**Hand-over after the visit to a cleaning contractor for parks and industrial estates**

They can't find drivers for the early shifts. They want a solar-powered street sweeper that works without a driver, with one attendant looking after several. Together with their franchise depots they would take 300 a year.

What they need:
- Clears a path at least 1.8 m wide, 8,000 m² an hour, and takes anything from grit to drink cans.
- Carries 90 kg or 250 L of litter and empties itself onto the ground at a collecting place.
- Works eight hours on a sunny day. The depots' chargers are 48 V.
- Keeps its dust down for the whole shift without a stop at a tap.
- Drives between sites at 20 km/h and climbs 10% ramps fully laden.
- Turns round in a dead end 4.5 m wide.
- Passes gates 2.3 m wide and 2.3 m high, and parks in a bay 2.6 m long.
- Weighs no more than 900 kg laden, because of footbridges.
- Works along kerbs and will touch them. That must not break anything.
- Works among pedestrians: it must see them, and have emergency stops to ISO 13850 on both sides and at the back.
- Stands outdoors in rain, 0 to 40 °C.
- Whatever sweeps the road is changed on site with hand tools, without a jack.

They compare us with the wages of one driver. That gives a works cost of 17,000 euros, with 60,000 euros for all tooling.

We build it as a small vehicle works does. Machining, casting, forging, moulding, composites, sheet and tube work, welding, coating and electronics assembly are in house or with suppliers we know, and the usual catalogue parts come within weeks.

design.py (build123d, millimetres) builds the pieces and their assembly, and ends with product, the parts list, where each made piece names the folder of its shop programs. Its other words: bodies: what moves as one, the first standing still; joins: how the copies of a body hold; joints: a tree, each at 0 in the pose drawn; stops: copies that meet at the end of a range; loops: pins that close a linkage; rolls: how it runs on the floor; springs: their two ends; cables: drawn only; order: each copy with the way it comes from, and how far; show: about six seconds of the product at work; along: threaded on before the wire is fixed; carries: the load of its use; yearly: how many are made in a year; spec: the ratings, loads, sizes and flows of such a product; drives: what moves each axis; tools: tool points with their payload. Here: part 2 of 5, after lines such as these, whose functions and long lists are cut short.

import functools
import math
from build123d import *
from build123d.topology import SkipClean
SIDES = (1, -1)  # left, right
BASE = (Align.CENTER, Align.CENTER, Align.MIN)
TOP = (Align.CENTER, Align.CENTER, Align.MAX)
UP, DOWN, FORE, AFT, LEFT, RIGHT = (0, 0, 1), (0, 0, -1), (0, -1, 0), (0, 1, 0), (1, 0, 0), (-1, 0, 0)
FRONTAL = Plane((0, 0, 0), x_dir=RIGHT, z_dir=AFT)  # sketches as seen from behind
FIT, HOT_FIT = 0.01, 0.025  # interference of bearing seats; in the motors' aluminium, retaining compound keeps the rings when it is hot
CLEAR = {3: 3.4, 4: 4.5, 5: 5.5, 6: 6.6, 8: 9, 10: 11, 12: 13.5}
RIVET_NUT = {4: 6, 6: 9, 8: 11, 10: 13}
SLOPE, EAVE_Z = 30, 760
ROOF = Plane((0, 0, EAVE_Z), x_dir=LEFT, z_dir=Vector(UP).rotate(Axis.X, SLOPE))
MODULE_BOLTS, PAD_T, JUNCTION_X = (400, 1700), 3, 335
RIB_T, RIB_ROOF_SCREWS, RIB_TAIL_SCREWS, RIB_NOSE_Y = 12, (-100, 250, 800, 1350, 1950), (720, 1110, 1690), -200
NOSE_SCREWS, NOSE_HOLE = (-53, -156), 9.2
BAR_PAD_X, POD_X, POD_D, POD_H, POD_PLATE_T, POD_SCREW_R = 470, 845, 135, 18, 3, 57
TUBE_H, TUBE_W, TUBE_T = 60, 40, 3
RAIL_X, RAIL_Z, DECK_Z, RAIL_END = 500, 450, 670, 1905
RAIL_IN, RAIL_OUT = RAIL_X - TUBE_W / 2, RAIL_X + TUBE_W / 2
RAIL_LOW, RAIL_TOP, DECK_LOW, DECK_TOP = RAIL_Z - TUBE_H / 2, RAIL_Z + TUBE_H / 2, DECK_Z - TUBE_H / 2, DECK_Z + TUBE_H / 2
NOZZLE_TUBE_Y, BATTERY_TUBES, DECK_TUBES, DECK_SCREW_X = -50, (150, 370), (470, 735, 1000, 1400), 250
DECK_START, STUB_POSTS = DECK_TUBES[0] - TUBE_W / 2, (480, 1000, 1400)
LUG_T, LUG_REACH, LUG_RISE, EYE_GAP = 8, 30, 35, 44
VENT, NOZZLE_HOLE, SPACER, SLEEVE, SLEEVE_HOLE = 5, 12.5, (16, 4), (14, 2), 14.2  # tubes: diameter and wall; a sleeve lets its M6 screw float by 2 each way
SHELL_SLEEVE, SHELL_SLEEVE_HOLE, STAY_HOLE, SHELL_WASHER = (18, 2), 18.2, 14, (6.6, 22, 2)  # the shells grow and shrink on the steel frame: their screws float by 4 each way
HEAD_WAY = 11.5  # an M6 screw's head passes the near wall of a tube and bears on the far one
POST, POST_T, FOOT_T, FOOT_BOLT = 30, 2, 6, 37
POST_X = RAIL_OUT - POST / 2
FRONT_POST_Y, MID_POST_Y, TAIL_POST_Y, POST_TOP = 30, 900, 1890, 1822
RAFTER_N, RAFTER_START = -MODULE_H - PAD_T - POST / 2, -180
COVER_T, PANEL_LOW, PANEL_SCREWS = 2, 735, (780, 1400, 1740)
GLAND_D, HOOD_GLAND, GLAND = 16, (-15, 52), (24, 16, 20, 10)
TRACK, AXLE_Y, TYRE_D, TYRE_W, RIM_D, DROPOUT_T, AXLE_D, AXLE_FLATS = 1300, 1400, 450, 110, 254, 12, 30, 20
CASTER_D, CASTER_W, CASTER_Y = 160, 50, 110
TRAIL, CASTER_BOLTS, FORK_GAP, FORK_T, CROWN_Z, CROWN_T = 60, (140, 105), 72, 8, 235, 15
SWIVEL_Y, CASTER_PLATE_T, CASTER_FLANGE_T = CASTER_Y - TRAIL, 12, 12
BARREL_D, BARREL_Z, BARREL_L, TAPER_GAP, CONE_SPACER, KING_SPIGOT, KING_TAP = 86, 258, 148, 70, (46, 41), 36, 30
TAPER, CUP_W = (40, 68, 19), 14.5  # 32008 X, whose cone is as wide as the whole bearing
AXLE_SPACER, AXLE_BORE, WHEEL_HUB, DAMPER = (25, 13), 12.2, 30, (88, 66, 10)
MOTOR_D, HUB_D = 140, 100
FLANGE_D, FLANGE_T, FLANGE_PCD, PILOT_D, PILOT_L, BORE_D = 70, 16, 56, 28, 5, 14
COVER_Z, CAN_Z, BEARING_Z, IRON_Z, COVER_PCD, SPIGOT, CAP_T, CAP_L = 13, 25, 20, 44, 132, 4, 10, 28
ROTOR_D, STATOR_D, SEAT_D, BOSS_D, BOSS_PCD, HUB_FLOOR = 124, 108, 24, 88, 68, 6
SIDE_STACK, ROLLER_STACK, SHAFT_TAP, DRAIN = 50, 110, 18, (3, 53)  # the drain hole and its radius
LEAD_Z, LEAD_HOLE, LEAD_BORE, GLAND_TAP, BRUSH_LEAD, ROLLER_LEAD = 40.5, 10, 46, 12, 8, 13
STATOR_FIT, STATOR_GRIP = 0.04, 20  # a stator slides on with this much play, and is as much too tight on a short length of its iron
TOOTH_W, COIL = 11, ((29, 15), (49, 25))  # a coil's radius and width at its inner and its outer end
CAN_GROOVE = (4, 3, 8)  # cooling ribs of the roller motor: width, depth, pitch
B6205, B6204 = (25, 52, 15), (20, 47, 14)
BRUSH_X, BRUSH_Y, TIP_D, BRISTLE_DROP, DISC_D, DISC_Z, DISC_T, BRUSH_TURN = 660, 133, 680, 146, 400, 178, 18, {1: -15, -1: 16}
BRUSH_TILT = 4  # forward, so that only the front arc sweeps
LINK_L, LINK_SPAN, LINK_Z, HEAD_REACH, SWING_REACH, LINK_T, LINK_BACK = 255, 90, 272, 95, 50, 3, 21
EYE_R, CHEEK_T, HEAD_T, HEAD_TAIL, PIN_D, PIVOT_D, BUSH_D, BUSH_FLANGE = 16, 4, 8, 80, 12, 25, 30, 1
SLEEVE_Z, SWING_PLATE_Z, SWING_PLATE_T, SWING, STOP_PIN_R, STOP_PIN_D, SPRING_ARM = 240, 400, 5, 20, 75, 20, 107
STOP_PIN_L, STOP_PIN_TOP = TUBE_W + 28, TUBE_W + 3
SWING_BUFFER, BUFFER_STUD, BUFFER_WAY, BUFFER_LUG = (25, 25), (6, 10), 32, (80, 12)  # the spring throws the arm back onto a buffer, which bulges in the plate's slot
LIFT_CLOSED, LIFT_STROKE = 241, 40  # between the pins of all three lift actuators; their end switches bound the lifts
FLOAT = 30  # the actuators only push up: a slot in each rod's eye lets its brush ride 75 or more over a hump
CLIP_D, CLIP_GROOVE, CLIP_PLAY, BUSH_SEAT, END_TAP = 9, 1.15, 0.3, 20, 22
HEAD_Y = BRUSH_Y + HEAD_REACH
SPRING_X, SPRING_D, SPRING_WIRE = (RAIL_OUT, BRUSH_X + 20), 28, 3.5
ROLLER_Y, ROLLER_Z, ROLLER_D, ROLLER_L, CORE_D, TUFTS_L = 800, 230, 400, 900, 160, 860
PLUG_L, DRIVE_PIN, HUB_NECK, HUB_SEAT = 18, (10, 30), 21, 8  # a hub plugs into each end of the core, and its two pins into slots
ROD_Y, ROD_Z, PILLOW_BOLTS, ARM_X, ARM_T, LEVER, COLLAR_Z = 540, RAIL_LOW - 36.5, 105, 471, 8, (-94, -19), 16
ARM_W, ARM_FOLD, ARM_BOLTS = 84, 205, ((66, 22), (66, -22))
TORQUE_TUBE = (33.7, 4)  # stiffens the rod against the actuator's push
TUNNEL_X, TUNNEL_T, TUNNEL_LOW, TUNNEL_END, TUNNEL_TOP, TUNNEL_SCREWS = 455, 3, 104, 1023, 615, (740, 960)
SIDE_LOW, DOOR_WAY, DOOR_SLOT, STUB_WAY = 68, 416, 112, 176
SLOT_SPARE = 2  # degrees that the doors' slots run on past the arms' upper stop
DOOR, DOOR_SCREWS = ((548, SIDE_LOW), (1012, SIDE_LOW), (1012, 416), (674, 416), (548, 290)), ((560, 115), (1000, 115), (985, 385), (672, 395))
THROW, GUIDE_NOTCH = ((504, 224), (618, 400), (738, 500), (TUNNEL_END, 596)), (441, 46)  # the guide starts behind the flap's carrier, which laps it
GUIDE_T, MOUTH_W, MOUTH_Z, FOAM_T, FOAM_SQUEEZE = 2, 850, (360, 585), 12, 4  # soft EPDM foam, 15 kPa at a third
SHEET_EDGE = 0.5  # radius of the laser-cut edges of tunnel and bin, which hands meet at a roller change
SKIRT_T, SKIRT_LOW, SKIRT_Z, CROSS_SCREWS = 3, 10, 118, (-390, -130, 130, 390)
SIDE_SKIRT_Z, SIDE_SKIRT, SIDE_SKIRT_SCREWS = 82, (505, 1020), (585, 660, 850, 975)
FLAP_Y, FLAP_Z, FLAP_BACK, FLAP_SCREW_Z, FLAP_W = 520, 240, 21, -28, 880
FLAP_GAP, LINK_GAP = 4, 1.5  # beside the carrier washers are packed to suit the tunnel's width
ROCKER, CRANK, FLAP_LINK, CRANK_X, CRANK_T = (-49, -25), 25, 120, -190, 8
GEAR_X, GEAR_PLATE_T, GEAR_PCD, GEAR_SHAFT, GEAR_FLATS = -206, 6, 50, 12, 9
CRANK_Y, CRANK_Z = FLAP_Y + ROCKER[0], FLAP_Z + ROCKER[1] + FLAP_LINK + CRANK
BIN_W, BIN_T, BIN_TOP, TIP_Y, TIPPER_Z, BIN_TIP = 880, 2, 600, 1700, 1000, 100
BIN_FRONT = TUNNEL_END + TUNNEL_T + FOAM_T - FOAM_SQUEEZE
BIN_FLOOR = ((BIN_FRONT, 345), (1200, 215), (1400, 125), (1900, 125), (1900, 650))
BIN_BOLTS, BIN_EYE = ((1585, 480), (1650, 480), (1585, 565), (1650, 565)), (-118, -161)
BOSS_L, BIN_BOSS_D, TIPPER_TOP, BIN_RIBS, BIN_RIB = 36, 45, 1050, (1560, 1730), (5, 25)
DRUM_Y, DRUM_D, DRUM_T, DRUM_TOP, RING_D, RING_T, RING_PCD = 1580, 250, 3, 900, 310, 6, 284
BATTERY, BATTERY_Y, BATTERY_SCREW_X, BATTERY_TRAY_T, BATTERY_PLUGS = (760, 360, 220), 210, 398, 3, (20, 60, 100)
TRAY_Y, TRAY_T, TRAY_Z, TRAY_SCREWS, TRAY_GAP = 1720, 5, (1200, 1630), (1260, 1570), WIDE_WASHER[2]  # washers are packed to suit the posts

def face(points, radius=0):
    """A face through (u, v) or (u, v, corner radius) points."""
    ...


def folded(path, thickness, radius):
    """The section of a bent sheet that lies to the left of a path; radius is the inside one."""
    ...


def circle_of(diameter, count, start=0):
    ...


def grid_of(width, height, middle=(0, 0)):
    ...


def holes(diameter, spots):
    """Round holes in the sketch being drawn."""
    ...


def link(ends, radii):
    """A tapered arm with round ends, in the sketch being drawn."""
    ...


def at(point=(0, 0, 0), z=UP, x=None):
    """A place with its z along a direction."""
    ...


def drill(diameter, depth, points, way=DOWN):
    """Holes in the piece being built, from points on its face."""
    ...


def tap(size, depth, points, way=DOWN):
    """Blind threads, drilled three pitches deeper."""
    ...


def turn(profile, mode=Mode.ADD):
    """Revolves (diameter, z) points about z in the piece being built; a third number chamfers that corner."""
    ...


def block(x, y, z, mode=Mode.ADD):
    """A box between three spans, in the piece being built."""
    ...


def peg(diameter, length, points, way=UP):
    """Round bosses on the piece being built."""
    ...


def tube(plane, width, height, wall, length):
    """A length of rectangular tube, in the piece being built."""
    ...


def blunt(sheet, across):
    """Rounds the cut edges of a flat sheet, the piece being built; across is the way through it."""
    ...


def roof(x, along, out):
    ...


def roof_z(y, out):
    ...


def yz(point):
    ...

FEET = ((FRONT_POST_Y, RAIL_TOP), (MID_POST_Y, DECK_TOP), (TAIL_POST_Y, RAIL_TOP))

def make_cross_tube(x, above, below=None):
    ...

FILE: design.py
def make_battery_tube():
    return make_cross_tube(BATTERY_SCREW_X, RIVET_NUT[8])


def make_deck_tube():
    return make_cross_tube(DECK_SCREW_X, RIVET_NUT[6])


def make_deck_rail():
    with BuildPart() as rail:
        tube(FRONTAL.offset(DECK_START), TUBE_W, TUBE_H, TUBE_T, TIP_Y - TUBE_H / 2 - DECK_START)
        drill(RIVET_NUT[10], TUBE_T, [(0, MID_POST_Y - FOOT_BOLT, TUBE_H / 2)])
    return rail.part


def make_stub_post():
    with BuildPart() as post:
        tube(Plane.XY, TUBE_W, TUBE_H, TUBE_T, DECK_LOW - RAIL_TOP)
        drill(VENT, TUBE_T, [(0, TUBE_H / 2, 20)], FORE)
    return post.part


def make_tipper_post():
    with BuildPart() as post:
        tube(Plane.XY, TUBE_W, TUBE_H, TUBE_T, TIPPER_TOP - RAIL_TOP)
        drill(PIVOT_D, TUBE_W, [(TUBE_W / 2, 0, TIPPER_Z - RAIL_TOP)], RIGHT)
    return post.part


def make_outrigger():
    with BuildPart() as arm:
        tube(Plane.YZ.offset(RAIL_OUT - BRUSH_X), TUBE_H, TUBE_W, TUBE_T, BRUSH_X - RAIL_OUT + 40)
        drill(PIVOT_D, TUBE_W, [(0, 0, TUBE_W / 2)])
        drill(STOP_PIN_D + 0.2, TUBE_W, [(-STOP_PIN_R, 0, TUBE_W / 2)])
    return arm.part


def make_dropout():
    low, high = RAIL_LOW - TYRE_D / 2, DECK_Z - TYRE_D / 2
    with BuildPart() as plate:
        with BuildSketch(Plane.YZ):
            add(face([(-55, -55, 30), (55, -55, 30), (120, low), (120, low + TUBE_H), (40, high), (-40, high), (-120, low + TUBE_H), (-120, low)], 10))
            with BuildSketch(mode=Mode.SUBTRACT):
                Circle(AXLE_D / 2 + 0.15)
                Rectangle(AXLE_FLATS + 0.3, 2 * AXLE_D, mode=Mode.INTERSECT)  # the axle's flats take the motor's torque
        extrude(amount=DROPOUT_T)
    return plate.part


def make_gusset():
    """Stiffens a dropout against the wheel's overhang."""
    low = TYRE_D / 2 - 40 - RAIL_LOW
    with BuildPart() as gusset:
        with BuildSketch(Plane.XZ):
            add(face([(0, 0), (-TUBE_W, 0), (-TUBE_W, low + 50, 20), (-15, low, 5), (0, low)]))
        extrude(amount=LUG_T / 2, both=True)
    return gusset.part


def make_loom_guide():
    """The sleeved cables that run outside a rail pass through it and are tied to it."""
    with BuildPart() as guide:
        with BuildSketch(Plane.XZ):
            add(face([(0, -18), (76, -18, 14), (76, 178, 14), (0, 178)]))
            add(face([(12, -8), (66, -8), (66, 168), (12, 168)], 8), mode=Mode.SUBTRACT)
        extrude(amount=SWING_PLATE_T / 2, both=True)
    return guide.part


def make_lug():
    with BuildPart() as lug:
        with BuildSketch():
            add(face([(0, -24), (0, 24), (LUG_REACH - EYE_R, LUG_RISE + EYE_R, 6), (LUG_REACH + EYE_R, LUG_RISE + EYE_R, EYE_R), (LUG_REACH + EYE_R, LUG_RISE - 14, 20)]))
            holes(PIN_D, [(LUG_REACH, LUG_RISE)])
        extrude(amount=LUG_T / 2, both=True)
    return lug.part


def make_spring_lug():
    with BuildPart() as lug:
        with BuildSketch(FRONTAL):
            add(face([(-15, 0), (15, 0), (15, -32, 5), (-15, -32, 5)]))
            with Locations((0, SWING_PLATE_Z + SWING_PLATE_T / 2 - RAIL_LOW)):
                SlotOverall(20, 6, mode=Mode.SUBTRACT)
        extrude(amount=SWING_PLATE_T / 2, both=True)
    return lug.part


def make_gear_bracket():
    back = BATTERY_TUBES[1] + TUBE_W / 2 - CRANK_Y
    with BuildPart() as bracket:
        with BuildSketch(Plane.YZ):
            add(face([(back, RAIL_TOP - 6 - CRANK_Z), (back, RAIL_LOW - 10 - CRANK_Z), (-38, -38, 20), (38, -38, 20), (38, 38, 20), (back + 25, RAIL_TOP - 6 - CRANK_Z, 10)]))
            holes(14, [(0, 0)])
            holes(CLEAR[5], circle_of(GEAR_PCD, 3, 90))
        extrude(amount=GEAR_PLATE_T)
    return bracket.part


def make_caster_plate():
    with BuildPart() as plate:
        with BuildSketch():
            RectangleRounded(200, BATTERY_TUBES[0] - NOZZLE_TUBE_Y + 20, 10)
            holes(12, grid_of(*CASTER_BOLTS))
        extrude(amount=CASTER_PLATE_T)
    return plate.part


def make_foot():
    with BuildPart() as foot:
        with BuildSketch():
            add(face([(-TUBE_W / 2, -FOOT_BOLT - 18), (TUBE_W / 2, -FOOT_BOLT - 18), (TUBE_W / 2, POST / 2), (-TUBE_W / 2, POST / 2)], 3))
            holes(CLEAR[10], [(0, -FOOT_BOLT)])
        extrude(amount=FOOT_T)
    return foot.part


def post_height(y, z):
    return roof_z(y, RAFTER_N - POST / 2) - z - FOOT_T


def make_post(y, z):
    with BuildPart() as post:
        tube(Plane.XY, POST, POST, POST_T, post_height(y, z) + POST)
        split(bisect_by=Plane((0, 0, post_height(y, z)), z_dir=ROOF.z_dir), keep=Keep.BOTTOM)
        drill(VENT, POST_T, [(0, POST / 2, 20)], FORE)
    return post.part


def make_front_post():
    return make_post(*FEET[0])


def make_mid_post():
    return make_post(*FEET[1])


def make_tail_post():
    foot = RAIL_TOP + FOOT_T
    with BuildPart() as post:
        tube(Plane.XY, POST, POST, POST_T, POST_TOP - 3 - foot)
        drill(SHELL_SLEEVE_HOLE, POST, [(POST / 2, 0, z - foot) for z in RIB_TAIL_SCREWS], RIGHT)
        drill(RIVET_NUT[6], POST, [(POST / 2, 0, z - foot) for z in TRAY_SCREWS], RIGHT)
        drill(RIVET_NUT[6], POST_T, [(0, POST / 2, z - foot) for z in PANEL_SCREWS], FORE)
    return post.part


RAFTER_END = (TAIL_POST_Y - POST / 2 - roof(0, 0, RAFTER_N).Y) / math.cos(math.radians(SLOPE))


def make_rafter():
    with BuildPart() as rafter:
        tube(FRONTAL.offset(RAFTER_START), POST, POST, POST_T, RAFTER_END - RAFTER_START + POST)
        split(bisect_by=Plane((0, RAFTER_END, 0), z_dir=Vector(AFT).rotate(Axis.X, -SLOPE)), keep=Keep.BOTTOM)
        drill(CLEAR[6], POST_T, [(0, along, POST / 2) for along in MODULE_BOLTS])
        drill(HEAD_WAY, POST_T, [(0, along, -POST / 2) for along in MODULE_BOLTS], UP)
        drill(RIVET_NUT[6], POST_T, [(0, along, POST / 2) for along in NOSE_SCREWS])
        drill(SHELL_SLEEVE_HOLE, POST, [(POST / 2, along, 0) for along in RIB_ROOF_SCREWS], RIGHT)
    return rafter.part


def make_tie():
    half = POST_X - POST / 2
    with BuildPart() as tie:
        tube(Plane.YZ.offset(-half), POST, POST, POST_T, 2 * half)
        drill(RIVET_NUT[6], POST_T, [(x, 0, POST / 2) for x in (-BAR_PAD_X, 0, BAR_PAD_X)])
    return tie.part


# ---- Wheels

HUB_MIDDLE = TRACK / 2 - RAIL_OUT - DROPOUT_T


def make_hub_stator():
    m = HUB_MIDDLE
    with BuildPart() as stator:
        turn([(0, -34), (AXLE_D, -34, 1.5), (AXLE_D, 0), (0, 0)])
        for s in SIDES:
            block((s * AXLE_FLATS / 2, s * AXLE_D), (-AXLE_D, AXLE_D), (-34, 0), Mode.SUBTRACT)
        turn([(0, 0), (60, 0), (60, 14), (150, 14, 3), (150, m - 60, 3), (35, m - 60), (35, m + 46), (0, m + 46)])  # shoulder, brake and axle
        turn([(35, m - 4), (150, m - 4), (150, m - 28), (204, m - 28), (204, m + 28), (150, m + 28), (150, m + 4), (35, m + 4)])  # motor and planetary stage
        for z in (m - 50, m + 32):
            peg(62, 14, [(0, 0, z)])  # the two bearings
    return stator.part


def make_hub_rotor():
    m, w = HUB_MIDDLE, 38
    with BuildPart() as rotor:
        turn([(36, m - 56), (80, m - 56), (226, m - w - 2), (280, m - w - 4, 1), (280, m - w), (RIM_D, m - w), (RIM_D, m + w), (280, m + w), (280, m + w + 4, 1),
              (226, m + w + 2), (90, m + 52), (76, m + 58, 2), (0, m + 58), (0, m + 47), (62.1, m + 47), (62.1, m + 32), (76, m + 32), (76, m + 44), (205, m + 34),
              (205, m - 34), (76, m - 46), (76, m - 36), (62.1, m - 36), (62.1, m - 50.1), (36, m - 50.1)])
        peg(9, 9, [(x, y, m + 38) for x, y in circle_of(212, 8)])
    return rotor.part


def make_tyre():
    m, r, w, bead = HUB_MIDDLE, TYRE_D / 2, TYRE_W / 2, RIM_D / 2 - 3  # the beads are stretched onto the rim
    with BuildPart() as tyre:
        with BuildSketch(Plane.XZ):
            add(face([(bead, m - 38), (141, m - 38), (165, m - w, 30), (r, m - w, 30), (r, m + w, 30), (165, m + w, 30), (141, m + 38), (bead, m + 38)]))
            add(face([(133, m - 31), (143, m - 31), (168, m - w + 8), (r - 14, m - w + 8, 22), (r - 14, m + w - 8, 22), (168, m + w - 8), (143, m + 31), (133, m + 31)]), mode=Mode.SUBTRACT)
            with Locations((r, m)), GridLocations(0, 18, 1, 3):
                Rectangle(10, 5, mode=Mode.SUBTRACT)
        revolve(axis=Axis.Z)
    return tyre.part


def make_caster_tread():
    w = CASTER_W / 2
    with BuildPart() as tread:
        with BuildSketch(Plane.XZ):
            add(face([(62, -w), (CASTER_D / 2, -w, 6), (CASTER_D / 2, w, 6), (62, w)]))
        revolve(axis=Axis.Z)
    return tread.part


def make_caster_centre():
    w, seat, floor = CASTER_W / 2, B6204[1] - FIT, WHEEL_HUB - B6204[2]
    with BuildPart() as centre:
        half = [(41, floor), (seat, floor), (seat, WHEEL_HUB), (62, WHEEL_HUB, 1), (66, 5), (106, 5), (112, w), (124, w)]
        turn(half + [(p[0], -p[1], *p[2:]) for p in half[::-1]])
    return centre.part


def make_axle_spacer(length, section=AXLE_SPACER):
    with BuildPart() as spacer:
        Cylinder(section[0] / 2, length, align=BASE)
        Hole(section[1] / 2)
    return spacer.part


def make_cone_spacer():
    return make_axle_spacer(TAPER_GAP, CONE_SPACER)  # as long as the barrel's shoulders are apart; it is faced to suit, for 0.05 of preload


def make_inner_spacer():
    return make_axle_spacer(2 * (WHEEL_HUB - B6204[2]))


def make_outer_spacer():
    """Its neck carries a wheel bearing on the axle bolt."""
    collar, neck = FORK_GAP / 2 - WHEEL_HUB, B6204[0] - 2 * FIT
    with BuildPart() as spacer:
        turn([(AXLE_BORE, 0), (AXLE_SPACER[0], 0), (AXLE_SPACER[0], collar), (neck, collar), (neck, collar + B6204[2] - 0.5, 0.5), (AXLE_BORE, collar + B6204[2] - 0.5)])
    return spacer.part


def make_damper_ring():
    """Rubs under the barrel: it damps shimmy and keeps grit from the lower bearing."""
    with BuildPart() as ring:
        Cylinder(DAMPER[0] / 2, DAMPER[2], align=BASE)
        Hole(DAMPER[1] / 2)
    return ring.part


def make_swivel_cone():
    d, _, w = TAPER
    with BuildPart() as cone:
        turn([(d, 0, 1.2), (62, 0), (62, w - CUP_W), (54, w), (d, w, 1)])  # with its rollers
    return cone.part


def make_swivel_cup():
    _, d, w = TAPER
    with BuildPart() as cup:
        turn([(62.1, w - CUP_W), (d, w - CUP_W), (d, w, 1), (54.1, w)])
    return cup.part


def make_fork_leg():
    high = CROWN_Z - CASTER_D / 2
    with BuildPart() as leg:
        with BuildSketch(Plane.YZ):
            add(face([(-TRAIL - 42, high), (-14, -22, 20), (22, -22, 20), (22, 20, 40), (-TRAIL + 42, high)]))
            holes(12.3, [(0, 0)])
        extrude(amount=FORK_T / 2, both=True)
    return leg.part


def make_fork_crown():
    with BuildPart() as crown:
        with BuildSketch():
            RectangleRounded(FORK_GAP + 2 * FORK_T + 16, 100, 10)
            holes(KING_SPIGOT + 0.3, [(0, 0)])
        extrude(amount=CROWN_T)
    return crown.part


KING_SEAT = BARREL_Z - CROWN_Z
KING_L = KING_SEAT + 2 * TAPER[2] + TAPER_GAP - 0.5


def make_king_pin():
    d = TAPER[0]
    with BuildPart() as pin:
        turn([(0, 0), (KING_SPIGOT, 0, 1), (KING_SPIGOT, CROWN_T), (50, CROWN_T), (50, KING_SEAT, 0.5), (d + FIT, KING_SEAT, 0.8), (d + FIT, KING_L, 1), (0, KING_L)])
        tap(16, KING_TAP, [(0, 0, KING_L)])
    return pin.part


def make_caster_barrel():
    seat, w = TAPER[1] - 4 * FIT, TAPER[2]
    with BuildPart() as barrel:
        turn([(seat, 0, 1), (BARREL_D, 0, 1), (BARREL_D, BARREL_L, 1), (seat + 2, BARREL_L, 1), (seat + 2, 2 * w + TAPER_GAP + 3), (seat, 2 * w + TAPER_GAP + 1),
              (seat, w + TAPER_GAP), (60, w + TAPER_GAP), (60, w), (seat, w)])
    return barrel.part


def make_caster_flange():
    with BuildPart() as flange:
        with BuildSketch():
            RectangleRounded(CASTER_BOLTS[0] + 40, CASTER_BOLTS[1] + 40, 15)
            holes(CLEAR[12], grid_of(*CASTER_BOLTS))
            holes(BARREL_D + 0.3, [(0, 0)])
        extrude(amount=CASTER_FLANGE_T)
    return flange.part


# ---- Outer-rotor brush motor

def far_bearing(stack):
    return IRON_Z + stack + 10


def motor_length(stack):
    return far_bearing(stack) + CAP_L


COVER_SCREWS, FLANGE_SCREWS = circle_of(COVER_PCD, 6, 30), circle_of(FLANGE_PCD, 4, 45)
SHAFT_FOOT = [(0, -PILOT_L), (PILOT_D, -PILOT_L, 0.5), (PILOT_D, 0), (FLANGE_D, 0, 0.5), (FLANGE_D, FLANGE_T, 0.5), (32, FLANGE_T)]


def make_motor_shaft(stack):
    seat, end = BEARING_Z + B6205[2], far_bearing(stack) + B6204[2] - 0.5
    tight, sliding, step = SEAT_D + STATOR_FIT, SEAT_D - STATOR_FIT, IRON_Z + STATOR_GRIP
    with BuildPart() as shaft:
        turn([*SHAFT_FOOT, (32, BEARING_Z, 0.3), (B6205[0] + FIT, BEARING_Z), (B6205[0] + FIT, seat - 1.5), (tight, seat - 0.3), (tight, step), (sliding, step + 1),
              (sliding, far_bearing(stack) - 0.5, 0.5), (B6204[0] + FIT, far_bearing(stack) - 0.5), (B6204[0] + FIT, end, 0.8), (0, end)])
        drill(BORE_D, LEAD_BORE + PILOT_L, [(0, 0, -PILOT_L)], UP)  # the leads run inside, as single cores
        tap(GLAND[2], GLAND_TAP, [(0, 0, -PILOT_L)], UP)
        drill(LEAD_HOLE, SEAT_D + 2, [(SEAT_D / 2 + 1, 0, LEAD_Z)], RIGHT)  # two phases leave on one side, the third and the sensors on the other
        drill(6, FLANGE_T, [(x, y, 0) for x, y in FLANGE_SCREWS], UP)
        tap(8, SHAFT_TAP, [(0, 0, end)])
    return shaft.part


def make_brush_shaft():
    return make_motor_shaft(SIDE_STACK)


def make_roller_shaft():
    return make_motor_shaft(ROLLER_STACK)


IDLER_X = ARM_X + ARM_T / 2
IDLER_Z = IDLER_X - ROLLER_L / 2


def make_idler_stub():
    end = IDLER_Z + B6205[2] - 0.5
    with BuildPart() as stub:
        turn([*SHAFT_FOOT, (32, IDLER_Z, 0.3), (B6205[0] + FIT, IDLER_Z), (B6205[0] + FIT, end, 0.8), (0, end)])
        drill(6, FLANGE_T, [(x, y, 0) for x, y in FLANGE_SCREWS], UP)
        tap(10, END_TAP, [(0, 0, end)])
    return stub.part


def pin_seats(z):
    """Holes for a hub's two drive pins, in the piece being built."""
    for s in SIDES:
        drill(DRIVE_PIN[0] - 2 * FIT, DRIVE_PIN[1] - 5, [(s * MOTOR_D / 2, 0, z)], (-s, 0, 0))


def make_idler_hub():
    seat = B6205[1] - HOT_FIT
    with BuildPart() as hub:
        turn([(seat, 0, 0.8), (MOTOR_D, 0, 0.5), (MOTOR_D, PLUG_L, 2), (44, PLUG_L), (44, B6205[2]), (seat, B6205[2])])
        pin_seats(PLUG_L / 2)
    return hub.part


def make_roller_hub():
    """Reaches in through the tunnel's door from the motor, which runs outside in the open air."""
    end = HUB_NECK + PLUG_L
    with BuildPart() as hub:
        turn([(BOSS_D + 0.1, 0, 0.5), (HUB_D, 0, 0.5), (HUB_D, HUB_NECK), (MOTOR_D, HUB_NECK, 0.5), (MOTOR_D, end, 2), (0, end), (0, HUB_SEAT), (BOSS_D + 0.1, HUB_SEAT)])
        drill(CLEAR[8], end, [(x, y, end) for x, y in circle_of(BOSS_PCD, 4, 45)])
        pin_seats(HUB_NECK + PLUG_L / 2)
    return hub.part


def make_motor_cover():
    seat, end, screws = B6205[1] - HOT_FIT, BEARING_Z + B6205[2], [(x, y, COVER_Z) for x, y in COVER_SCREWS]
    with BuildPart() as cover:
        turn([(44, BEARING_Z), (44, FLANGE_T + 1), (FLANGE_D + 2, FLANGE_T + 1), (FLANGE_D + 2, COVER_Z, 0.5), (MOTOR_D, COVER_Z, 0.5), (MOTOR_D, CAN_Z),  # labyrinth round the flange
              (ROTOR_D - 0.05, CAN_Z), (ROTOR_D - 0.05, CAN_Z + SPIGOT, 0.8), (64, CAN_Z + SPIGOT), (64, end, 0.5), (seat, end, 0.8), (seat, BEARING_Z)])
        drill(CLEAR[4], CAN_Z - COVER_Z, screws, UP)
    return cover.part


CAN_GROOVES = range(CAN_Z + 22, far_bearing(ROLLER_STACK) - 24, CAN_GROOVE[2])


def make_motor_can(stack, grooves=()):
    end = far_bearing(stack)
    with BuildPart() as can:
        turn([(ROTOR_D, CAN_Z, 0.5), (MOTOR_D, CAN_Z, 0.3), (MOTOR_D, end, 0.3), (ROTOR_D, end, 0.5)])
        for z in grooves:
            root, top = MOTOR_D - 2 * CAN_GROOVE[1], z + CAN_GROOVE[0]
            turn([(root, z), (MOTOR_D, z), (MOTOR_D, top), (root, top)], Mode.SUBTRACT)
        for z, way in ((CAN_Z, UP), (end, DOWN)):
            tap(4, 12, [(x, y, z) for x, y in COVER_SCREWS], way)
    return can.part


def make_brush_can():
    return make_motor_can(SIDE_STACK)


def make_roller_can():
    return make_motor_can(ROLLER_STACK, CAN_GROOVES)


def make_motor_cap():
    seat, spigot, floor = B6204[1] - HOT_FIT, ROTOR_D - 0.05, B6204[2] + 0.3
    with BuildPart() as cap:
        turn([(spigot - 12, 0), (spigot - 12, -SPIGOT), (spigot, -SPIGOT, 0.8), (spigot, 0), (MOTOR_D, 0), (MOTOR_D, CAP_T, 0.5), (BOSS_D, CAP_T), (BOSS_D, CAP_L, 1),
              (38, CAP_L), (38, floor), (seat, floor), (seat, 0, 0.8)])
        drill(CLEAR[4], CAP_T, [(x, y, CAP_T) for x, y in COVER_SCREWS])
        tap(8, 18, [(x, y, CAP_L) for x, y in circle_of(BOSS_PCD, 4)])
        drill(DRAIN[0], CAP_T, [(DRAIN[1], 0, CAP_T)])
    return cap.part


def make_stator(stack):
    start = BEARING_Z + B6205[2]
    with BuildPart() as stator:
        turn([(SEAT_D, start), (32, start), (32, IRON_Z), (52, IRON_Z), (52, IRON_Z + stack), (28, IRON_Z + stack), (28, far_bearing(stack)), (SEAT_D, far_bearing(stack))])
        with BuildSketch(Plane.XY.offset(IRON_Z)):
            Circle(STATOR_D / 2)
            Circle(STATOR_D / 2 - 3, mode=Mode.SUBTRACT)
            with PolarLocations(STATOR_D / 2, 12):
                Rectangle(10, 3, mode=Mode.SUBTRACT)
            with PolarLocations(38, 12, 15):
                Rectangle(28, TOOTH_W)
        extrude(amount=stack)
        with BuildSketch(Plane.XY.offset(IRON_Z + stack / 2)):
            with PolarLocations(0, 12, 15):
                add(face([(r, s * width / 2) for s in SIDES for r, width in COIL[::s]]))  # coils
        extrude(amount=stack / 2 + 6, both=True)
        block((-20, 20), (-LEAD_HOLE / 2 - 2, LEAD_HOLE / 2 + 2), (start, LEAD_BORE), Mode.SUBTRACT)  # wider than the shaft's lead holes
    return stator.part


def make_magnet_ring(stack):
    with BuildPart() as ring:
        with BuildSketch(Plane.XY.offset(IRON_Z)):
            Circle(ROTOR_D / 2 - 0.03)
            Circle(STATOR_D / 2 + 0.7, mode=Mode.SUBTRACT)
            with PolarLocations(STATOR_D / 2, 14):
                Rectangle(8, 2, mode=Mode.SUBTRACT)
        extrude(amount=stack)
    return ring.part


# ---- Side brushes and their arms

MOTOR_TOP = DISC_T + HUB_FLOOR + motor_length(SIDE_STACK)  # above the disc's underside, along the brush's axis
LEAN = Pos(0, BRUSH_Y, DISC_Z) * Rot(X=BRUSH_TILT)


def make_brush_hub():
    with BuildPart() as hub:
        turn([(0, 0), (HUB_D, 0, 0.5), (HUB_D, HUB_FLOOR + 17, 1), (BOSS_D + 0.1, HUB_FLOOR + 17, 0.5), (BOSS_D + 0.1, HUB_FLOOR), (0, HUB_FLOOR)])
        drill(CLEAR[8], HUB_FLOOR, [(x, y, 0) for x, y in circle_of(BOSS_PCD, 4)], UP)
    return hub.part

def make_brush_disc():
    with BuildPart() as disc:
        with BuildSketch():
            Circle(DISC_D / 2)
            holes(64, circle_of(240, 5, -90))
            holes(CLEAR[8], circle_of(BOSS_PCD, 4))
        extrude(amount=DISC_T)
        chamfer(disc.edges().group_by(Axis.Z)[-1].sort_by(SortBy.LENGTH)[-1], 4)
    return disc.part


def strand(root, tip, thick, widths, drop):
    """A fan of bristles from a radius under the disc to a radius at the tips."""
    flare, spread = tip - root, (widths[1] - widths[0]) / 2
    return Solid.make_wedge(thick, drop - 1, widths[0], flare, -spread, flare + thick, widths[0] + spread, Plane((root - thick, -widths[0] / 2, -1), x_dir=LEFT, z_dir=AFT))


def make_bristles():
    r, drop = DISC_D / 2, BRISTLE_DROP
    with BuildPart() as bristles:
        turn([(2 * r - 70, 0), (2 * r - 2, 0), (2 * r - 2, -2), (2 * r - 70, -2)])
        with PolarLocations(0, 150):
            add(strand(r - 2, TIP_D / 2, 7, (6, 11.5), drop))
        with PolarLocations(0, 75, 1.2):
            add(strand(r - 16, TIP_D / 2 - 26, 8, (12, 22), drop))
    return bristles.part


def make_head_plate():
    with BuildPart() as plate:
        with BuildSketch():
            Circle(42)
            add(face([(-EYE_GAP / 2, 0), (EYE_GAP / 2, 0), (EYE_GAP / 2, HEAD_TAIL), (-EYE_GAP / 2, HEAD_TAIL)]))
            holes(PILOT_D + 0.3, [(0, 0)])
            holes(CLEAR[6], FLANGE_SCREWS)
        extrude(amount=HEAD_T)
    return plate.part


def make_head_cheek():
    top = LINK_SPAN + EYE_R
    low, high, root = (yz((Pos(0, -HEAD_Y, -LINK_Z) * LEAN * Pos(0, y, MOTOR_TOP + z)).position) for y, z in ((40, -6), (40, HEAD_T + 6), (HEAD_TAIL, -6)))
    with BuildPart() as cheek:
        with BuildSketch(Plane.YZ):
            add(face([(-EYE_R, -EYE_R, EYE_R - 1), (EYE_R, -EYE_R, EYE_R - 1), (EYE_R, top, EYE_R - 1), (-4, top, EYE_R - 1), (*high, 5), (*low, 2), (-EYE_R, root[1], 5)]))
            holes(PIN_D, [(0, 0), (0, LINK_SPAN)])
        extrude(amount=CHEEK_T / 2, both=True)
    return cheek.part


def make_swing_cheek():
    with BuildPart() as cheek:
        with BuildSketch(Plane.YZ):
            add(face([(-EYE_R, -EYE_R, EYE_R - 1), (4, -EYE_R, EYE_R - 1), (SWING_REACH + 4, 8, 2), (SWING_REACH + 4, LINK_SPAN + EYE_R, 2), (-EYE_R, LINK_SPAN + EYE_R, EYE_R - 1)]))
            holes(PIN_D, [(0, 0), (0, LINK_SPAN)])
        extrude(amount=CHEEK_T / 2, both=True)
    return cheek.part


def make_bushed_tube(diameter, length):
    with BuildPart() as sleeve:
        turn([(BUSH_D, 0, 0.5), (diameter, 0, 0.5), (diameter, length, 0.5), (BUSH_D, length, 0.5)] if length < 50 else
             [(BUSH_D, 0, 0.5), (diameter, 0, 0.5), (diameter, length, 0.5), (BUSH_D, length, 0.5), (BUSH_D, length - BUSH_SEAT), (BUSH_D - 2, length - BUSH_SEAT),
              (BUSH_D - 2, BUSH_SEAT), (BUSH_D, BUSH_SEAT)])
    return sleeve.part


SLEEVE_L = RAIL_LOW - 2 - SLEEVE_Z
BUFFER_SEAT = STOP_PIN_D / 2 + SWING_BUFFER[1]


def make_swing_sleeve():
    return make_bushed_tube(EYE_GAP, SLEEVE_L)


def make_swing_plate():
    play, hook = math.degrees(0.3 / STOP_PIN_R), SPRING_X[1] - BRUSH_X
    with BuildPart() as plate:
        with BuildSketch():
            add(face([(32, -32, 20), (hook + 26, 60, 20), (hook + 26, SPRING_ARM + 14, 8), (hook, SPRING_ARM + 14, 3), (hook, SPRING_ARM - 30, 15), (-26, BUFFER_SEAT, 15),
                      (-STOP_PIN_R - 34, BUFFER_SEAT), (-STOP_PIN_R - 26, -48, 15), (-40, -48, 10)]))
            holes(EYE_GAP + 0.3, [(0, 0)])
            holes(6, [(hook + 9, SPRING_ARM)])
            SlotArc(Edge.make_circle(STOP_PIN_R, start_angle=180 + play, end_angle=180 + SWING - play), STOP_PIN_D + 0.6, mode=Mode.SUBTRACT)  # the stop pin's way
            with Locations((-STOP_PIN_R, BUFFER_SEAT)):
                RectangleRounded(BUFFER_WAY, 2 * (SWING_BUFFER[1] + BUFFER_STUD[1] + 3), 3, mode=Mode.SUBTRACT)  # room to screw the buffer in
        extrude(amount=SWING_PLATE_T)
    return plate.part


def make_buffer_lug():
    """Bridges the swing plate's slot and carries the buffer."""
    length, thick = BUFFER_LUG
    with BuildPart() as lug:
        Box(length, SWING_BUFFER[0], thick, align=TOP)
        drill(BUFFER_STUD[0], thick, [(0, 0, 0)])
    return lug.part


def make_swing_buffer():
    with BuildPart() as buffer:
        peg(*SWING_BUFFER, [(0, 0, 0)])
        peg(*BUFFER_STUD, [(0, 0, 0)], DOWN)
    return buffer.part


LINK_IN = EYE_GAP / 2 + CHEEK_T + LINK_GAP


def make_lift_link():
    out, back = LINK_IN + LINK_T, LINK_BACK + LINK_T
    with BuildPart() as bar:
        with BuildSketch(Plane.XZ.offset(-EYE_R)):
            add(folded([(out, -EYE_R), (out, back), (-out, back), (-out, -EYE_R)], LINK_T, 4))
        extrude(amount=LINK_L + 2 * EYE_R)
        fillet(bar.edges().filter_by(Axis.X).group_by(Axis.Z)[0], 12)
        drill(PIN_D + 2, 2 * out, [(out, 0, 0), (out, -LINK_L, 0)], RIGHT)
    return bar.part


LINK_GRIP, FLAP_GRIP, CRANK_GRIP = 2 * (LINK_IN + LINK_T), TUNNEL_T + FLAP_GAP + LINK_T, CRANK_T + LINK_GAP + LINK_T


def make_clevis_pin(grip):
    d, groove = PIN_D - 0.05, -grip - CLIP_PLAY
    with BuildPart() as pin:
        turn([(0, 2.5), (18, 2.5, 0.5), (18, 0), (d, 0), (d, groove), (CLIP_D, groove), (CLIP_D, groove - CLIP_GROOVE), (d, groove - CLIP_GROOVE), (d, groove - 3.2, 0.6), (0, groove - 3.2)])
    return pin.part


def make_link_pin():
    return make_clevis_pin(LINK_GRIP)


def make_flap_pin():
    return make_clevis_pin(FLAP_GRIP)


def make_crank_pin():
    return make_clevis_pin(CRANK_GRIP)


def make_pivot_pin(length):
    with BuildPart() as pin:
        turn([(0, 5), (35, 5, 1), (35, 0), (PIVOT_D - 0.05, 0), (PIVOT_D - 0.05, -length, 1), (0, -length)])
        tap(10, END_TAP, [(0, 0, -length)], UP)
    return pin.part


SWING_PIN_L, BIN_PIN_L = RAIL_LOW + TUBE_W - SLEEVE_Z + 3, RAIL_OUT - BIN_W / 2 + 4  # past the bush's flange, with room for the weldments


def make_swing_pin():
    return make_pivot_pin(SWING_PIN_L)


def make_bin_pin():
    return make_pivot_pin(BIN_PIN_L)


def make_spring():
    with BuildPart() as spring:
        Cylinder(SPRING_D / 2, SPRING_X[1] - SPRING_X[0], align=BASE)
        Hole(SPRING_D / 2 - SPRING_WIRE)
    return spring.part


def make_stop_pin():
    with BuildPart() as pin:
        peg(STOP_PIN_D, STOP_PIN_L, [(0, 0, STOP_PIN_TOP)], DOWN)
    return pin.part


def make_ram_case(barrel, length, gearbox, motor, eye):
    """A screw actuator's fixed part: rear eye, gearbox, motor and barrel."""
    with BuildPart() as case:
        peg(2 * eye, EYE_GAP - 1, [((1 - EYE_GAP) / 2, 0, 0)], LEFT)
        block((-12, 12), (1 - eye, eye - 1), (0, gearbox[0]))
        with BuildSketch(Plane.XY.offset(gearbox[0])):
            link([(0, 0), (0, -motor[2])], (barrel / 2 + 2, motor[0] / 2 + 1))
        extrude(amount=gearbox[1] - gearbox[0])
        peg(barrel, length - gearbox[1], [(0, 0, gearbox[1])])
        peg(*motor[:2], [(0, -motor[2], gearbox[1])])
        drill(0.6 * barrel + 2.2, length - gearbox[1] + 10, [(0, 0, length)])
        drill(PIN_D + 0.05, EYE_GAP, [(EYE_GAP / 2, 0, 0)], RIGHT)
    return case.part


def make_lift_rod():
    """The brush's weight keeps its pin at the slot's inner end."""
    with BuildPart() as rod:
        peg(20, 165, [(0, 0, -10)], DOWN)
        with BuildSketch(Plane.YZ):
            add(face([(-11, -18), (11, -18), (11, FLOAT + 11, 10), (-11, FLOAT + 11, 10)]))
            with Locations((0, FLOAT / 2)):
                SlotCenterToCenter(FLOAT, PIN_D + 0.05, rotation=90, mode=Mode.SUBTRACT)
        extrude(amount=10.5, both=True)
    return rod.part


def make_bin_rod():
    with BuildPart() as rod:
        with BuildSketch(Plane.YZ):
            add(face([(-14, 14, 13), (14, 14, 13), (14, -72), (-14, -72)]))
            holes(PIN_D + 0.05, [(0, 0)])
        extrude(amount=LINK_GRIP / 2, both=True)
        block((-ARM_T / 2 - 0.5, ARM_T / 2 + 0.5), (-15, 15), (-58, 15), Mode.SUBTRACT)
        peg(32, 380, [(0, 0, -72)], DOWN)
    return rod.part


# ---- Roller, tunnel and flap

def make_roller_core():
    with BuildPart() as core:
        turn([(MOTOR_D + 0.4, -ROLLER_L / 2, 1), (CORE_D, -ROLLER_L / 2), (CORE_D, ROLLER_L / 2), (MOTOR_D + 0.4, ROLLER_L / 2, 1)])
        for s in SIDES:
            with BuildSketch(Plane.YZ):
                with Locations((0, s * ROLLER_L / 2)):
                    SlotCenterToCenter(PLUG_L, DRIVE_PIN[0] + 0.4, rotation=90)
            extrude(amount=CORE_D, both=True, mode=Mode.SUBTRACT)
    return core.part


def make_roller_tufts():
    rings, length, r = 18, TUFTS_L, ROLLER_D / 2
    with BuildPart() as tufts:
        turn([(CORE_D, -length / 2), (CORE_D + 8, -length / 2), (CORE_D + 8, length / 2), (CORE_D, length / 2)])
        root = CORE_D / 2 + 2
        tuft = Solid.extrude(face([(root, -5), (r - 0.6, -15), (r - 0.6, 15), (root, 5)]), (0, 0, length / rings - 4))
        with Locations(*[Location((0, 0, length * (k / rings - 0.5) + 2), 7 * abs(k - (rings - 1) / 2)) for k in range(rings)]), PolarLocations(0, 8):
            add(tuft)  # the rows wind toward the middle
    return tufts.part


def make_cross_rod():
    with BuildPart() as rod:
        Cylinder(PIVOT_D / 2, 2 * RAIL_OUT)
    return rod.part


def make_torque_tube():
    with BuildPart() as sleeve:
        Cylinder(TORQUE_TUBE[0] / 2, 2 * ARM_X - ARM_T)
        Hole(TORQUE_TUBE[0] / 2 - TORQUE_TUBE[1])
    return sleeve.part


ROLLER_REACH = (ROLLER_Y - ROD_Y, ROLLER_Z - ROD_Z)
ARM_L, ARM_ANGLE = math.hypot(*ROLLER_REACH), math.degrees(math.atan2(*ROLLER_REACH[::-1]))
ARM_SCREWS = circle_of(FLANGE_PCD, 4, 45 - ARM_ANGLE)
HUB_X = ROLLER_L / 2 + HUB_NECK
MOTOR_X = HUB_X - HUB_SEAT + motor_length(ROLLER_STACK)
ROLLER_RAM = (DECK_START - LUG_REACH, DECK_Z - LUG_RISE), (ROD_Y + LEVER[0], ROD_Z + LEVER[1])
ON_ROAD = (ROD_Y + math.sqrt(ARM_L ** 2 - (ROD_Z - ROLLER_D / 2) ** 2), ROLLER_D / 2)  # a new roller's axis where it touches


def lift_range(foot, eye, centre):
    """The angles about x through which a lift actuator turns its eye about a centre, from closed to open."""
    arm, base = Vector(eye) - Vector(centre), Vector(foot) - Vector(centre)
    sense = math.copysign(1, base.cross(arm).Z)
    cosines = [(arm.length ** 2 + base.length ** 2 - length ** 2) / (2 * arm.length * base.length) for length in (LIFT_CLOSED, LIFT_CLOSED + LIFT_STROKE)]
    return [round(sense * (math.degrees(math.acos(c)) - base.get_angle(arm)), 1) for c in cosines]


ROLLER_RANGE = lift_range(*ROLLER_RAM, (ROD_Y, ROD_Z))  # 26 up, and 75 down, of which 45 take up wear
FOLD_EDGE = Vector(ARM_FOLD, ARM_W / 2).rotate(Axis.Z, ARM_ANGLE)  # it meets a stop pin under the left rail, which ends the float with the roller 79 off the road
ROLLER_STOP = math.degrees(math.asin((RAIL_LOW - STOP_PIN_L - ROD_Z) / FOLD_EDGE.length) - math.atan2(FOLD_EDGE.Y, FOLD_EDGE.X))
ROLLER_STOP_Y = round(ROD_Y + FOLD_EDGE.rotate(Axis.Z, ROLLER_STOP).X)


def roller_end():
    """The holes of a shaft's pilot and flange at the end of an arm, in the sketch being drawn."""
    with Locations((ARM_L, 0)):
        holes(PILOT_D + 0.3, [(0, 0)])
        holes(CLEAR[6], ARM_SCREWS)


def make_motor_arm():
    """Cranked outward round the motor; y runs along the arm."""
    half, out = ARM_W / 2, MOTOR_X + ARM_T
    with BuildPart() as arm:
        with BuildSketch():
            add(folded([(IDLER_X, -half), (IDLER_X, ARM_FOLD), (out, ARM_FOLD), (out, ARM_L + ARM_W)], ARM_T, 1.5 * ARM_T))
        extrude(amount=half, both=True)
        with BuildSketch(Plane.YZ):
            add(face([(-26, -24, 22), (ARM_FOLD - 40, -half), (ARM_L + half, -half, half - 1), (ARM_L + half, half, half - 1), (ARM_FOLD - 40, half), (-26, 24, 22)]))
            holes(PIVOT_D + 0.3, [(0, 0)])
            roller_end()
        extrude(amount=out, mode=Mode.INTERSECT)
    return arm.part


def make_arm_stub():
    end, half = ARM_BOLTS[0][0] + 16, ARM_BOLTS[0][1] + 16
    with BuildPart() as stub:
        with BuildSketch(Plane.YZ):
            add(face([(-26, -24, 22), (end, -half, 12), (end, half, 12), (-26, 24, 22)]))
            holes(PIVOT_D + 0.3, [(0, 0)])
            holes(8, ARM_BOLTS)
        extrude(amount=ARM_T / 2, both=True)
    return stub.part


def make_roller_arm():
    """Two bolts free it, with the idler and the tunnel's door, and the roller is drawn out sideways."""
    start, half = ARM_BOLTS[0][0] - 16, ARM_W / 2
    with BuildPart() as arm:
        with BuildSketch(Plane.YZ):
            add(face([(start, 4 - half, 12), (ARM_L + half, -half, half - 1), (ARM_L + half, half, half - 1), (start, half - 4, 12)]))
            holes(CLEAR[8], ARM_BOLTS)
            roller_end()
        extrude(amount=ARM_T / 2, both=True)
    return arm.part


def make_roller_lever():
    with BuildPart() as lever:
        with BuildSketch(Plane.YZ):
            link([(0, 0), LEVER], (28, EYE_R))
            holes(TORQUE_TUBE[0] + 0.3, [(0, 0)])
            holes(PIN_D, [LEVER])
        extrude(amount=LUG_T / 2, both=True)
    return lever.part


def make_pillow_block():
    high = RAIL_LOW - ROD_Z
    with BuildPart() as housing:
        peg(68, 24, [(0, 0, -12)])
        block((-30, 30), (0, high), (-12, 12))
        block((-70, 70), (high - 15, high), (-19, 19))
        drill(34.2, 40, [(0, 0, 20)])
        drill(CLEAR[10], 15, [(s * PILLOW_BOLTS / 2, high, 0) for s in SIDES], FORE)
    return housing.part


RING_SCREWS = [Vector(FORE).rotate(Axis.Z, 60 * s) for s in SIDES]


def make_pillow_ring():
    with BuildPart() as ring:
        peg(34, 34, [(0, 0, -14)])
        drill(PIVOT_D, 34, [(0, 0, 20)])
        for way in RING_SCREWS:
            drill(6, 6, [way * 17 + Vector(0, 0, COLLAR_Z)], -way)
    return ring.part


def make_tunnel_side():
    end, front = TUNNEL_END + TUNNEL_T + 6, FLAP_Y - 25
    with BuildPart() as side:
        with BuildSketch(Plane.YZ):
            add(face([(front, SIDE_LOW), (end, SIDE_LOW), (end, TUNNEL_TOP), *[(y - 9, z + 9, 20) for y, z in THROW[2:0:-1]], (FLAP_Y + 4, FLAP_Z + 36), (front, FLAP_Z + 22)], 5))
            with Locations((ON_ROAD[0], 0)):
                SlotCenterToCenter(ROLLER_D, DOOR_WAY, rotation=90, mode=Mode.SUBTRACT)  # the roller's way out
            holes(PIN_D, [(FLAP_Y, FLAP_Z)])
            holes(CLEAR[6], [(y, RAIL_Z) for y in TUNNEL_SCREWS])
            holes(RIVET_NUT[6], DOOR_SCREWS)
        extrude(amount=TUNNEL_T / 2, both=True)
        blunt(side, Axis.X)
    return side.part


def make_tunnel_door():
    with BuildPart() as door:
        with BuildSketch(Plane.YZ):
            add(face(DOOR, 8))
            way = Edge.make_circle(ARM_L, Plane((ROD_Y, ROD_Z, 0)), ARM_ANGLE + ROLLER_RANGE[0], ARM_ANGLE + ROLLER_STOP + SLOT_SPARE)
            SlotArc(way, DOOR_SLOT, mode=Mode.SUBTRACT)  # the hub's way
            holes(STUB_WAY, [(ROD_Y, ROD_Z)])  # it comes off past the arm's stub
            holes(CLEAR[6], [*DOOR_SCREWS, *[(y, SIDE_SKIRT_Z) for y in SIDE_SKIRT_SCREWS]])
        extrude(amount=TUNNEL_T / 2, both=True)
        blunt(door, Axis.X)
    return door.part


def make_throw_guide():
    with BuildPart() as guide:
        with BuildSketch(Plane.YZ):
            add(folded(THROW, GUIDE_T, 3))
        extrude(amount=TUNNEL_X, both=True)
        foot, way = Vector(0, *THROW[0]), Vector(0, *THROW[1]) - Vector(0, *THROW[0])
        with Locations(*[at(foot + (s * TUNNEL_X, 0, 0), way) for s in SIDES]):
            Box(2 * (TUNNEL_X - GUIDE_NOTCH[0]), 4 * GUIDE_T, 2 * GUIDE_NOTCH[1], mode=Mode.SUBTRACT)  # room for the carrier's ears
        fillet(guide.edges().filter_by(Axis.X).sort_by(Axis.Z)[:2], SHEET_EDGE)  # its lower edge; the notches are dressed by hand
    return guide.part


def make_tunnel_wall():
    with BuildPart() as wall:
        with BuildSketch(FRONTAL):
            add(face([(-TUNNEL_X, TUNNEL_LOW), (TUNNEL_X, TUNNEL_LOW), (TUNNEL_X, TUNNEL_TOP), (-TUNNEL_X, TUNNEL_TOP)]))
            with Locations((0, sum(MOUTH_Z) / 2)):
                RectangleRounded(MOUTH_W, MOUTH_Z[1] - MOUTH_Z[0], 10, mode=Mode.SUBTRACT)
            holes(CLEAR[6], [(x, SKIRT_Z) for x in CROSS_SCREWS])
        extrude(amount=TUNNEL_T)
        blunt(wall, Axis.Y)
    return wall.part


def make_mouth_seal():
    high = MOUTH_Z[1] - MOUTH_Z[0]
    with BuildPart() as seal:
        with BuildSketch():
            RectangleRounded(MOUTH_W + 50, high + 50, 10)
            RectangleRounded(MOUTH_W, high, 10, mode=Mode.SUBTRACT)
        extrude(amount=FOAM_T)
    return seal.part


def make_strip(screws, below, thickness, metal=False):
    """A skirt or its clamp strip: the screws lie on y = 0."""
    with BuildPart() as strip:
        with BuildSketch():
            start, end = SIDE_SKIRT if screws is SIDE_SKIRT_SCREWS else (-FLAP_W / 2, FLAP_W / 2)
            add(face([(start, -below), (end, -below), (end, 13), (start, 13)], 3))
            holes(CLEAR[6], [(u, 0) for u in screws])
        extrude(amount=thickness / 2, both=True)
        if metal:
            blunt(strip, Axis.Z)
    return strip.part


def make_side_skirt():
    return make_strip(SIDE_SKIRT_SCREWS, SIDE_SKIRT_Z - SKIRT_LOW, SKIRT_T)


def make_side_strip():
    return make_strip(SIDE_SKIRT_SCREWS, 13, SKIRT_T, True)


def make_rear_skirt():
    return make_strip(CROSS_SCREWS, SKIRT_Z - SKIRT_LOW, SKIRT_T)


def make_cross_strip():
    return make_strip(CROSS_SCREWS, 13, SKIRT_T, True)


def make_flap():
    return make_strip(CROSS_SCREWS, FLAP_Z + FLAP_SCREW_Z - 2 * SKIRT_LOW, SKIRT_T)


FLAP_FRONT = -FLAP_BACK - LINK_T


def make_flap_carrier():
    out = TUNNEL_X - FLAP_GAP
    with BuildPart() as carrier:
        with BuildSketch(Plane.XY.offset(-44)):
            add(folded([(-out, EYE_R), (-out, FLAP_FRONT), (out, FLAP_FRONT), (out, EYE_R)], LINK_T, 4))
        extrude(amount=44 + EYE_R)
        fillet(carrier.edges().filter_by(Axis.X).group_by(Axis.Y)[-1], 14)
        drill(PIN_D + 2, 2 * out, [(out, 0, 0)], RIGHT)
        drill(CLEAR[6], LINK_T, [(x, FLAP_FRONT, FLAP_SCREW_Z) for x in CROSS_SCREWS], AFT)
    return carrier.part


def make_rocker():
    y, z = ROCKER
    with BuildPart() as rocker:
        with BuildSketch(Plane.YZ):
            add(face([(FLAP_FRONT, -10), (FLAP_FRONT, 12), (y - 15, 12, 20), (y - 15, z - 15, 14), (y + 15, z - 15, 14), (y + 15, -10, 4)]))
            holes(PIN_D, [ROCKER])
        extrude(amount=CRANK_T)
    return rocker.part


def make_crank():
    with BuildPart() as crank:
        with BuildSketch(Plane.YZ):
            link([(0, 0), (0, -CRANK)], (16, 15))
            with BuildSketch(mode=Mode.SUBTRACT):
                Circle(GEAR_SHAFT / 2 + 0.1)
                Rectangle(2 * GEAR_SHAFT, GEAR_FLATS + 0.2, mode=Mode.INTERSECT)  # the flats take the torque
            holes(PIN_D, [(0, -CRANK)])
        extrude(amount=CRANK_T)
        drill(4, 12, [(CRANK_T / 2, 0, 16)])
    return crank.part


def make_flap_link():
    with BuildPart() as bar:
        with BuildSketch(Plane.YZ):
            link([(0, 0), (0, FLAP_LINK)], (14, 14))
            holes(PIN_D + 2, [(0, 0), (0, FLAP_LINK)])
        extrude(amount=LINK_T)
    return bar.part


def make_gearmotor():
    with BuildPart() as motor:
        peg(70, 44, [(0, 0, 0)], RIGHT)
        peg(26, 62, [(-24, 22, 24)], FORE)
        peg(52, 105, [(-30, -38, 24)], FORE)
        drill(GEAR_SHAFT + 0.1, 30, [(0, 0, 0)], RIGHT)
        drill(5, 12, [(0, y, z) for y, z in circle_of(GEAR_PCD, 3, 90)], RIGHT)
    return motor.part


def make_gearmotor_shaft():
    end = CRANK_X + CRANK_T - GEAR_X
    with BuildPart() as shaft:
        peg(GEAR_SHAFT, end + 29, [(-29.9, 0, 0)], LEFT)
        for s in SIDES:
            block((end - CRANK_T, end), (-GEAR_SHAFT, GEAR_SHAFT), (s * GEAR_FLATS / 2, s * GEAR_SHAFT), Mode.SUBTRACT)
    return shaft.part


# ---- Bin, drawn about its tipping axis

def from_tipper(points):
    return [(p[0] - TIP_Y, p[1] - TIPPER_Z, *p[2:]) for p in points]


BIN_IN = BIN_W / 2 - BIN_T


def make_bin_floor():
    with BuildPart() as floor:
        with BuildSketch(Plane.YZ):
            add(folded(from_tipper(BIN_FLOOR), BIN_T, BIN_T))
        extrude(amount=BIN_IN, both=True)
        lips = floor.edges().filter_by(Axis.X)
        fillet(lips.sort_by(Axis.Y)[:2] + lips.sort_by(Axis.Z)[-2:], SHEET_EDGE)  # front and rear; the rear lip's ends are dressed by hand
    return floor.part


def make_bin_rib():
    with BuildPart() as rib:
        Box(2 * BIN_IN, *BIN_RIB, align=TOP)
        blunt(rib, Axis.Y)
    return rib.part


def make_bin_top():
    with BuildPart() as top:
        with BuildSketch(Plane.XY.offset(BIN_TOP - TIPPER_Z)):
            back = BIN_FLOOR[-1][0] - BIN_T
            add(face([(s * BIN_IN, y - TIP_Y) for s, y in ((-1, BIN_FRONT), (1, BIN_FRONT), (1, back), (-1, back))]))
            for k in range(-5, 6):
                with Locations((0, DRUM_Y - TIP_Y + 20 * k)):
                    SlotOverall(round(2 * math.sqrt(115 ** 2 - (20 * k) ** 2)), 12, mode=Mode.SUBTRACT)  # screen under the filter
        extrude(amount=-BIN_T)
        blunt(top, Axis.Z)
    return top.part


def make_bin_side():
    with BuildPart() as side:
        with BuildSketch(Plane.YZ):
            add(face(from_tipper([BIN_FLOOR[0], *[(*p, 2 * BIN_T) for p in BIN_FLOOR[1:-1]], (BIN_FLOOR[-1][0], BIN_TOP), (BIN_FRONT, BIN_TOP)])))
            holes(CLEAR[8], from_tipper(BIN_BOLTS))
        extrude(amount=BIN_T / 2, both=True)
        blunt(side, Axis.X)
    return side.part


def make_bin_arm():
    y, z = BIN_EYE
    with BuildPart() as arm:
        with BuildSketch(Plane.YZ):
            link([(0, 0), BIN_EYE], (36, 21))
            add(face([(0, 0), (y, z), (y - 21, z), (y - 21, -545, 15), (-30, -545, 15), (35.7, -4)]))
            holes(BIN_BOSS_D + 0.3, [(0, 0)])
            holes(PIN_D, [BIN_EYE])
            holes(CLEAR[8], from_tipper(BIN_BOLTS))
            add(face([(-42, -140), (-104, -225), (-104, -390), (-50, -390), (-20, -140)], 10), mode=Mode.SUBTRACT)
        extrude(amount=ARM_T / 2, both=True)
    return arm.part


def make_bin_boss():
    return make_bushed_tube(BIN_BOSS_D, BOSS_L)


# ---- Water and dust

DECK_SCREWS = [(s * DECK_SCREW_X, y) for y in (DECK_TUBES[0], DECK_TUBES[2], DECK_TUBES[3]) for s in SIDES]
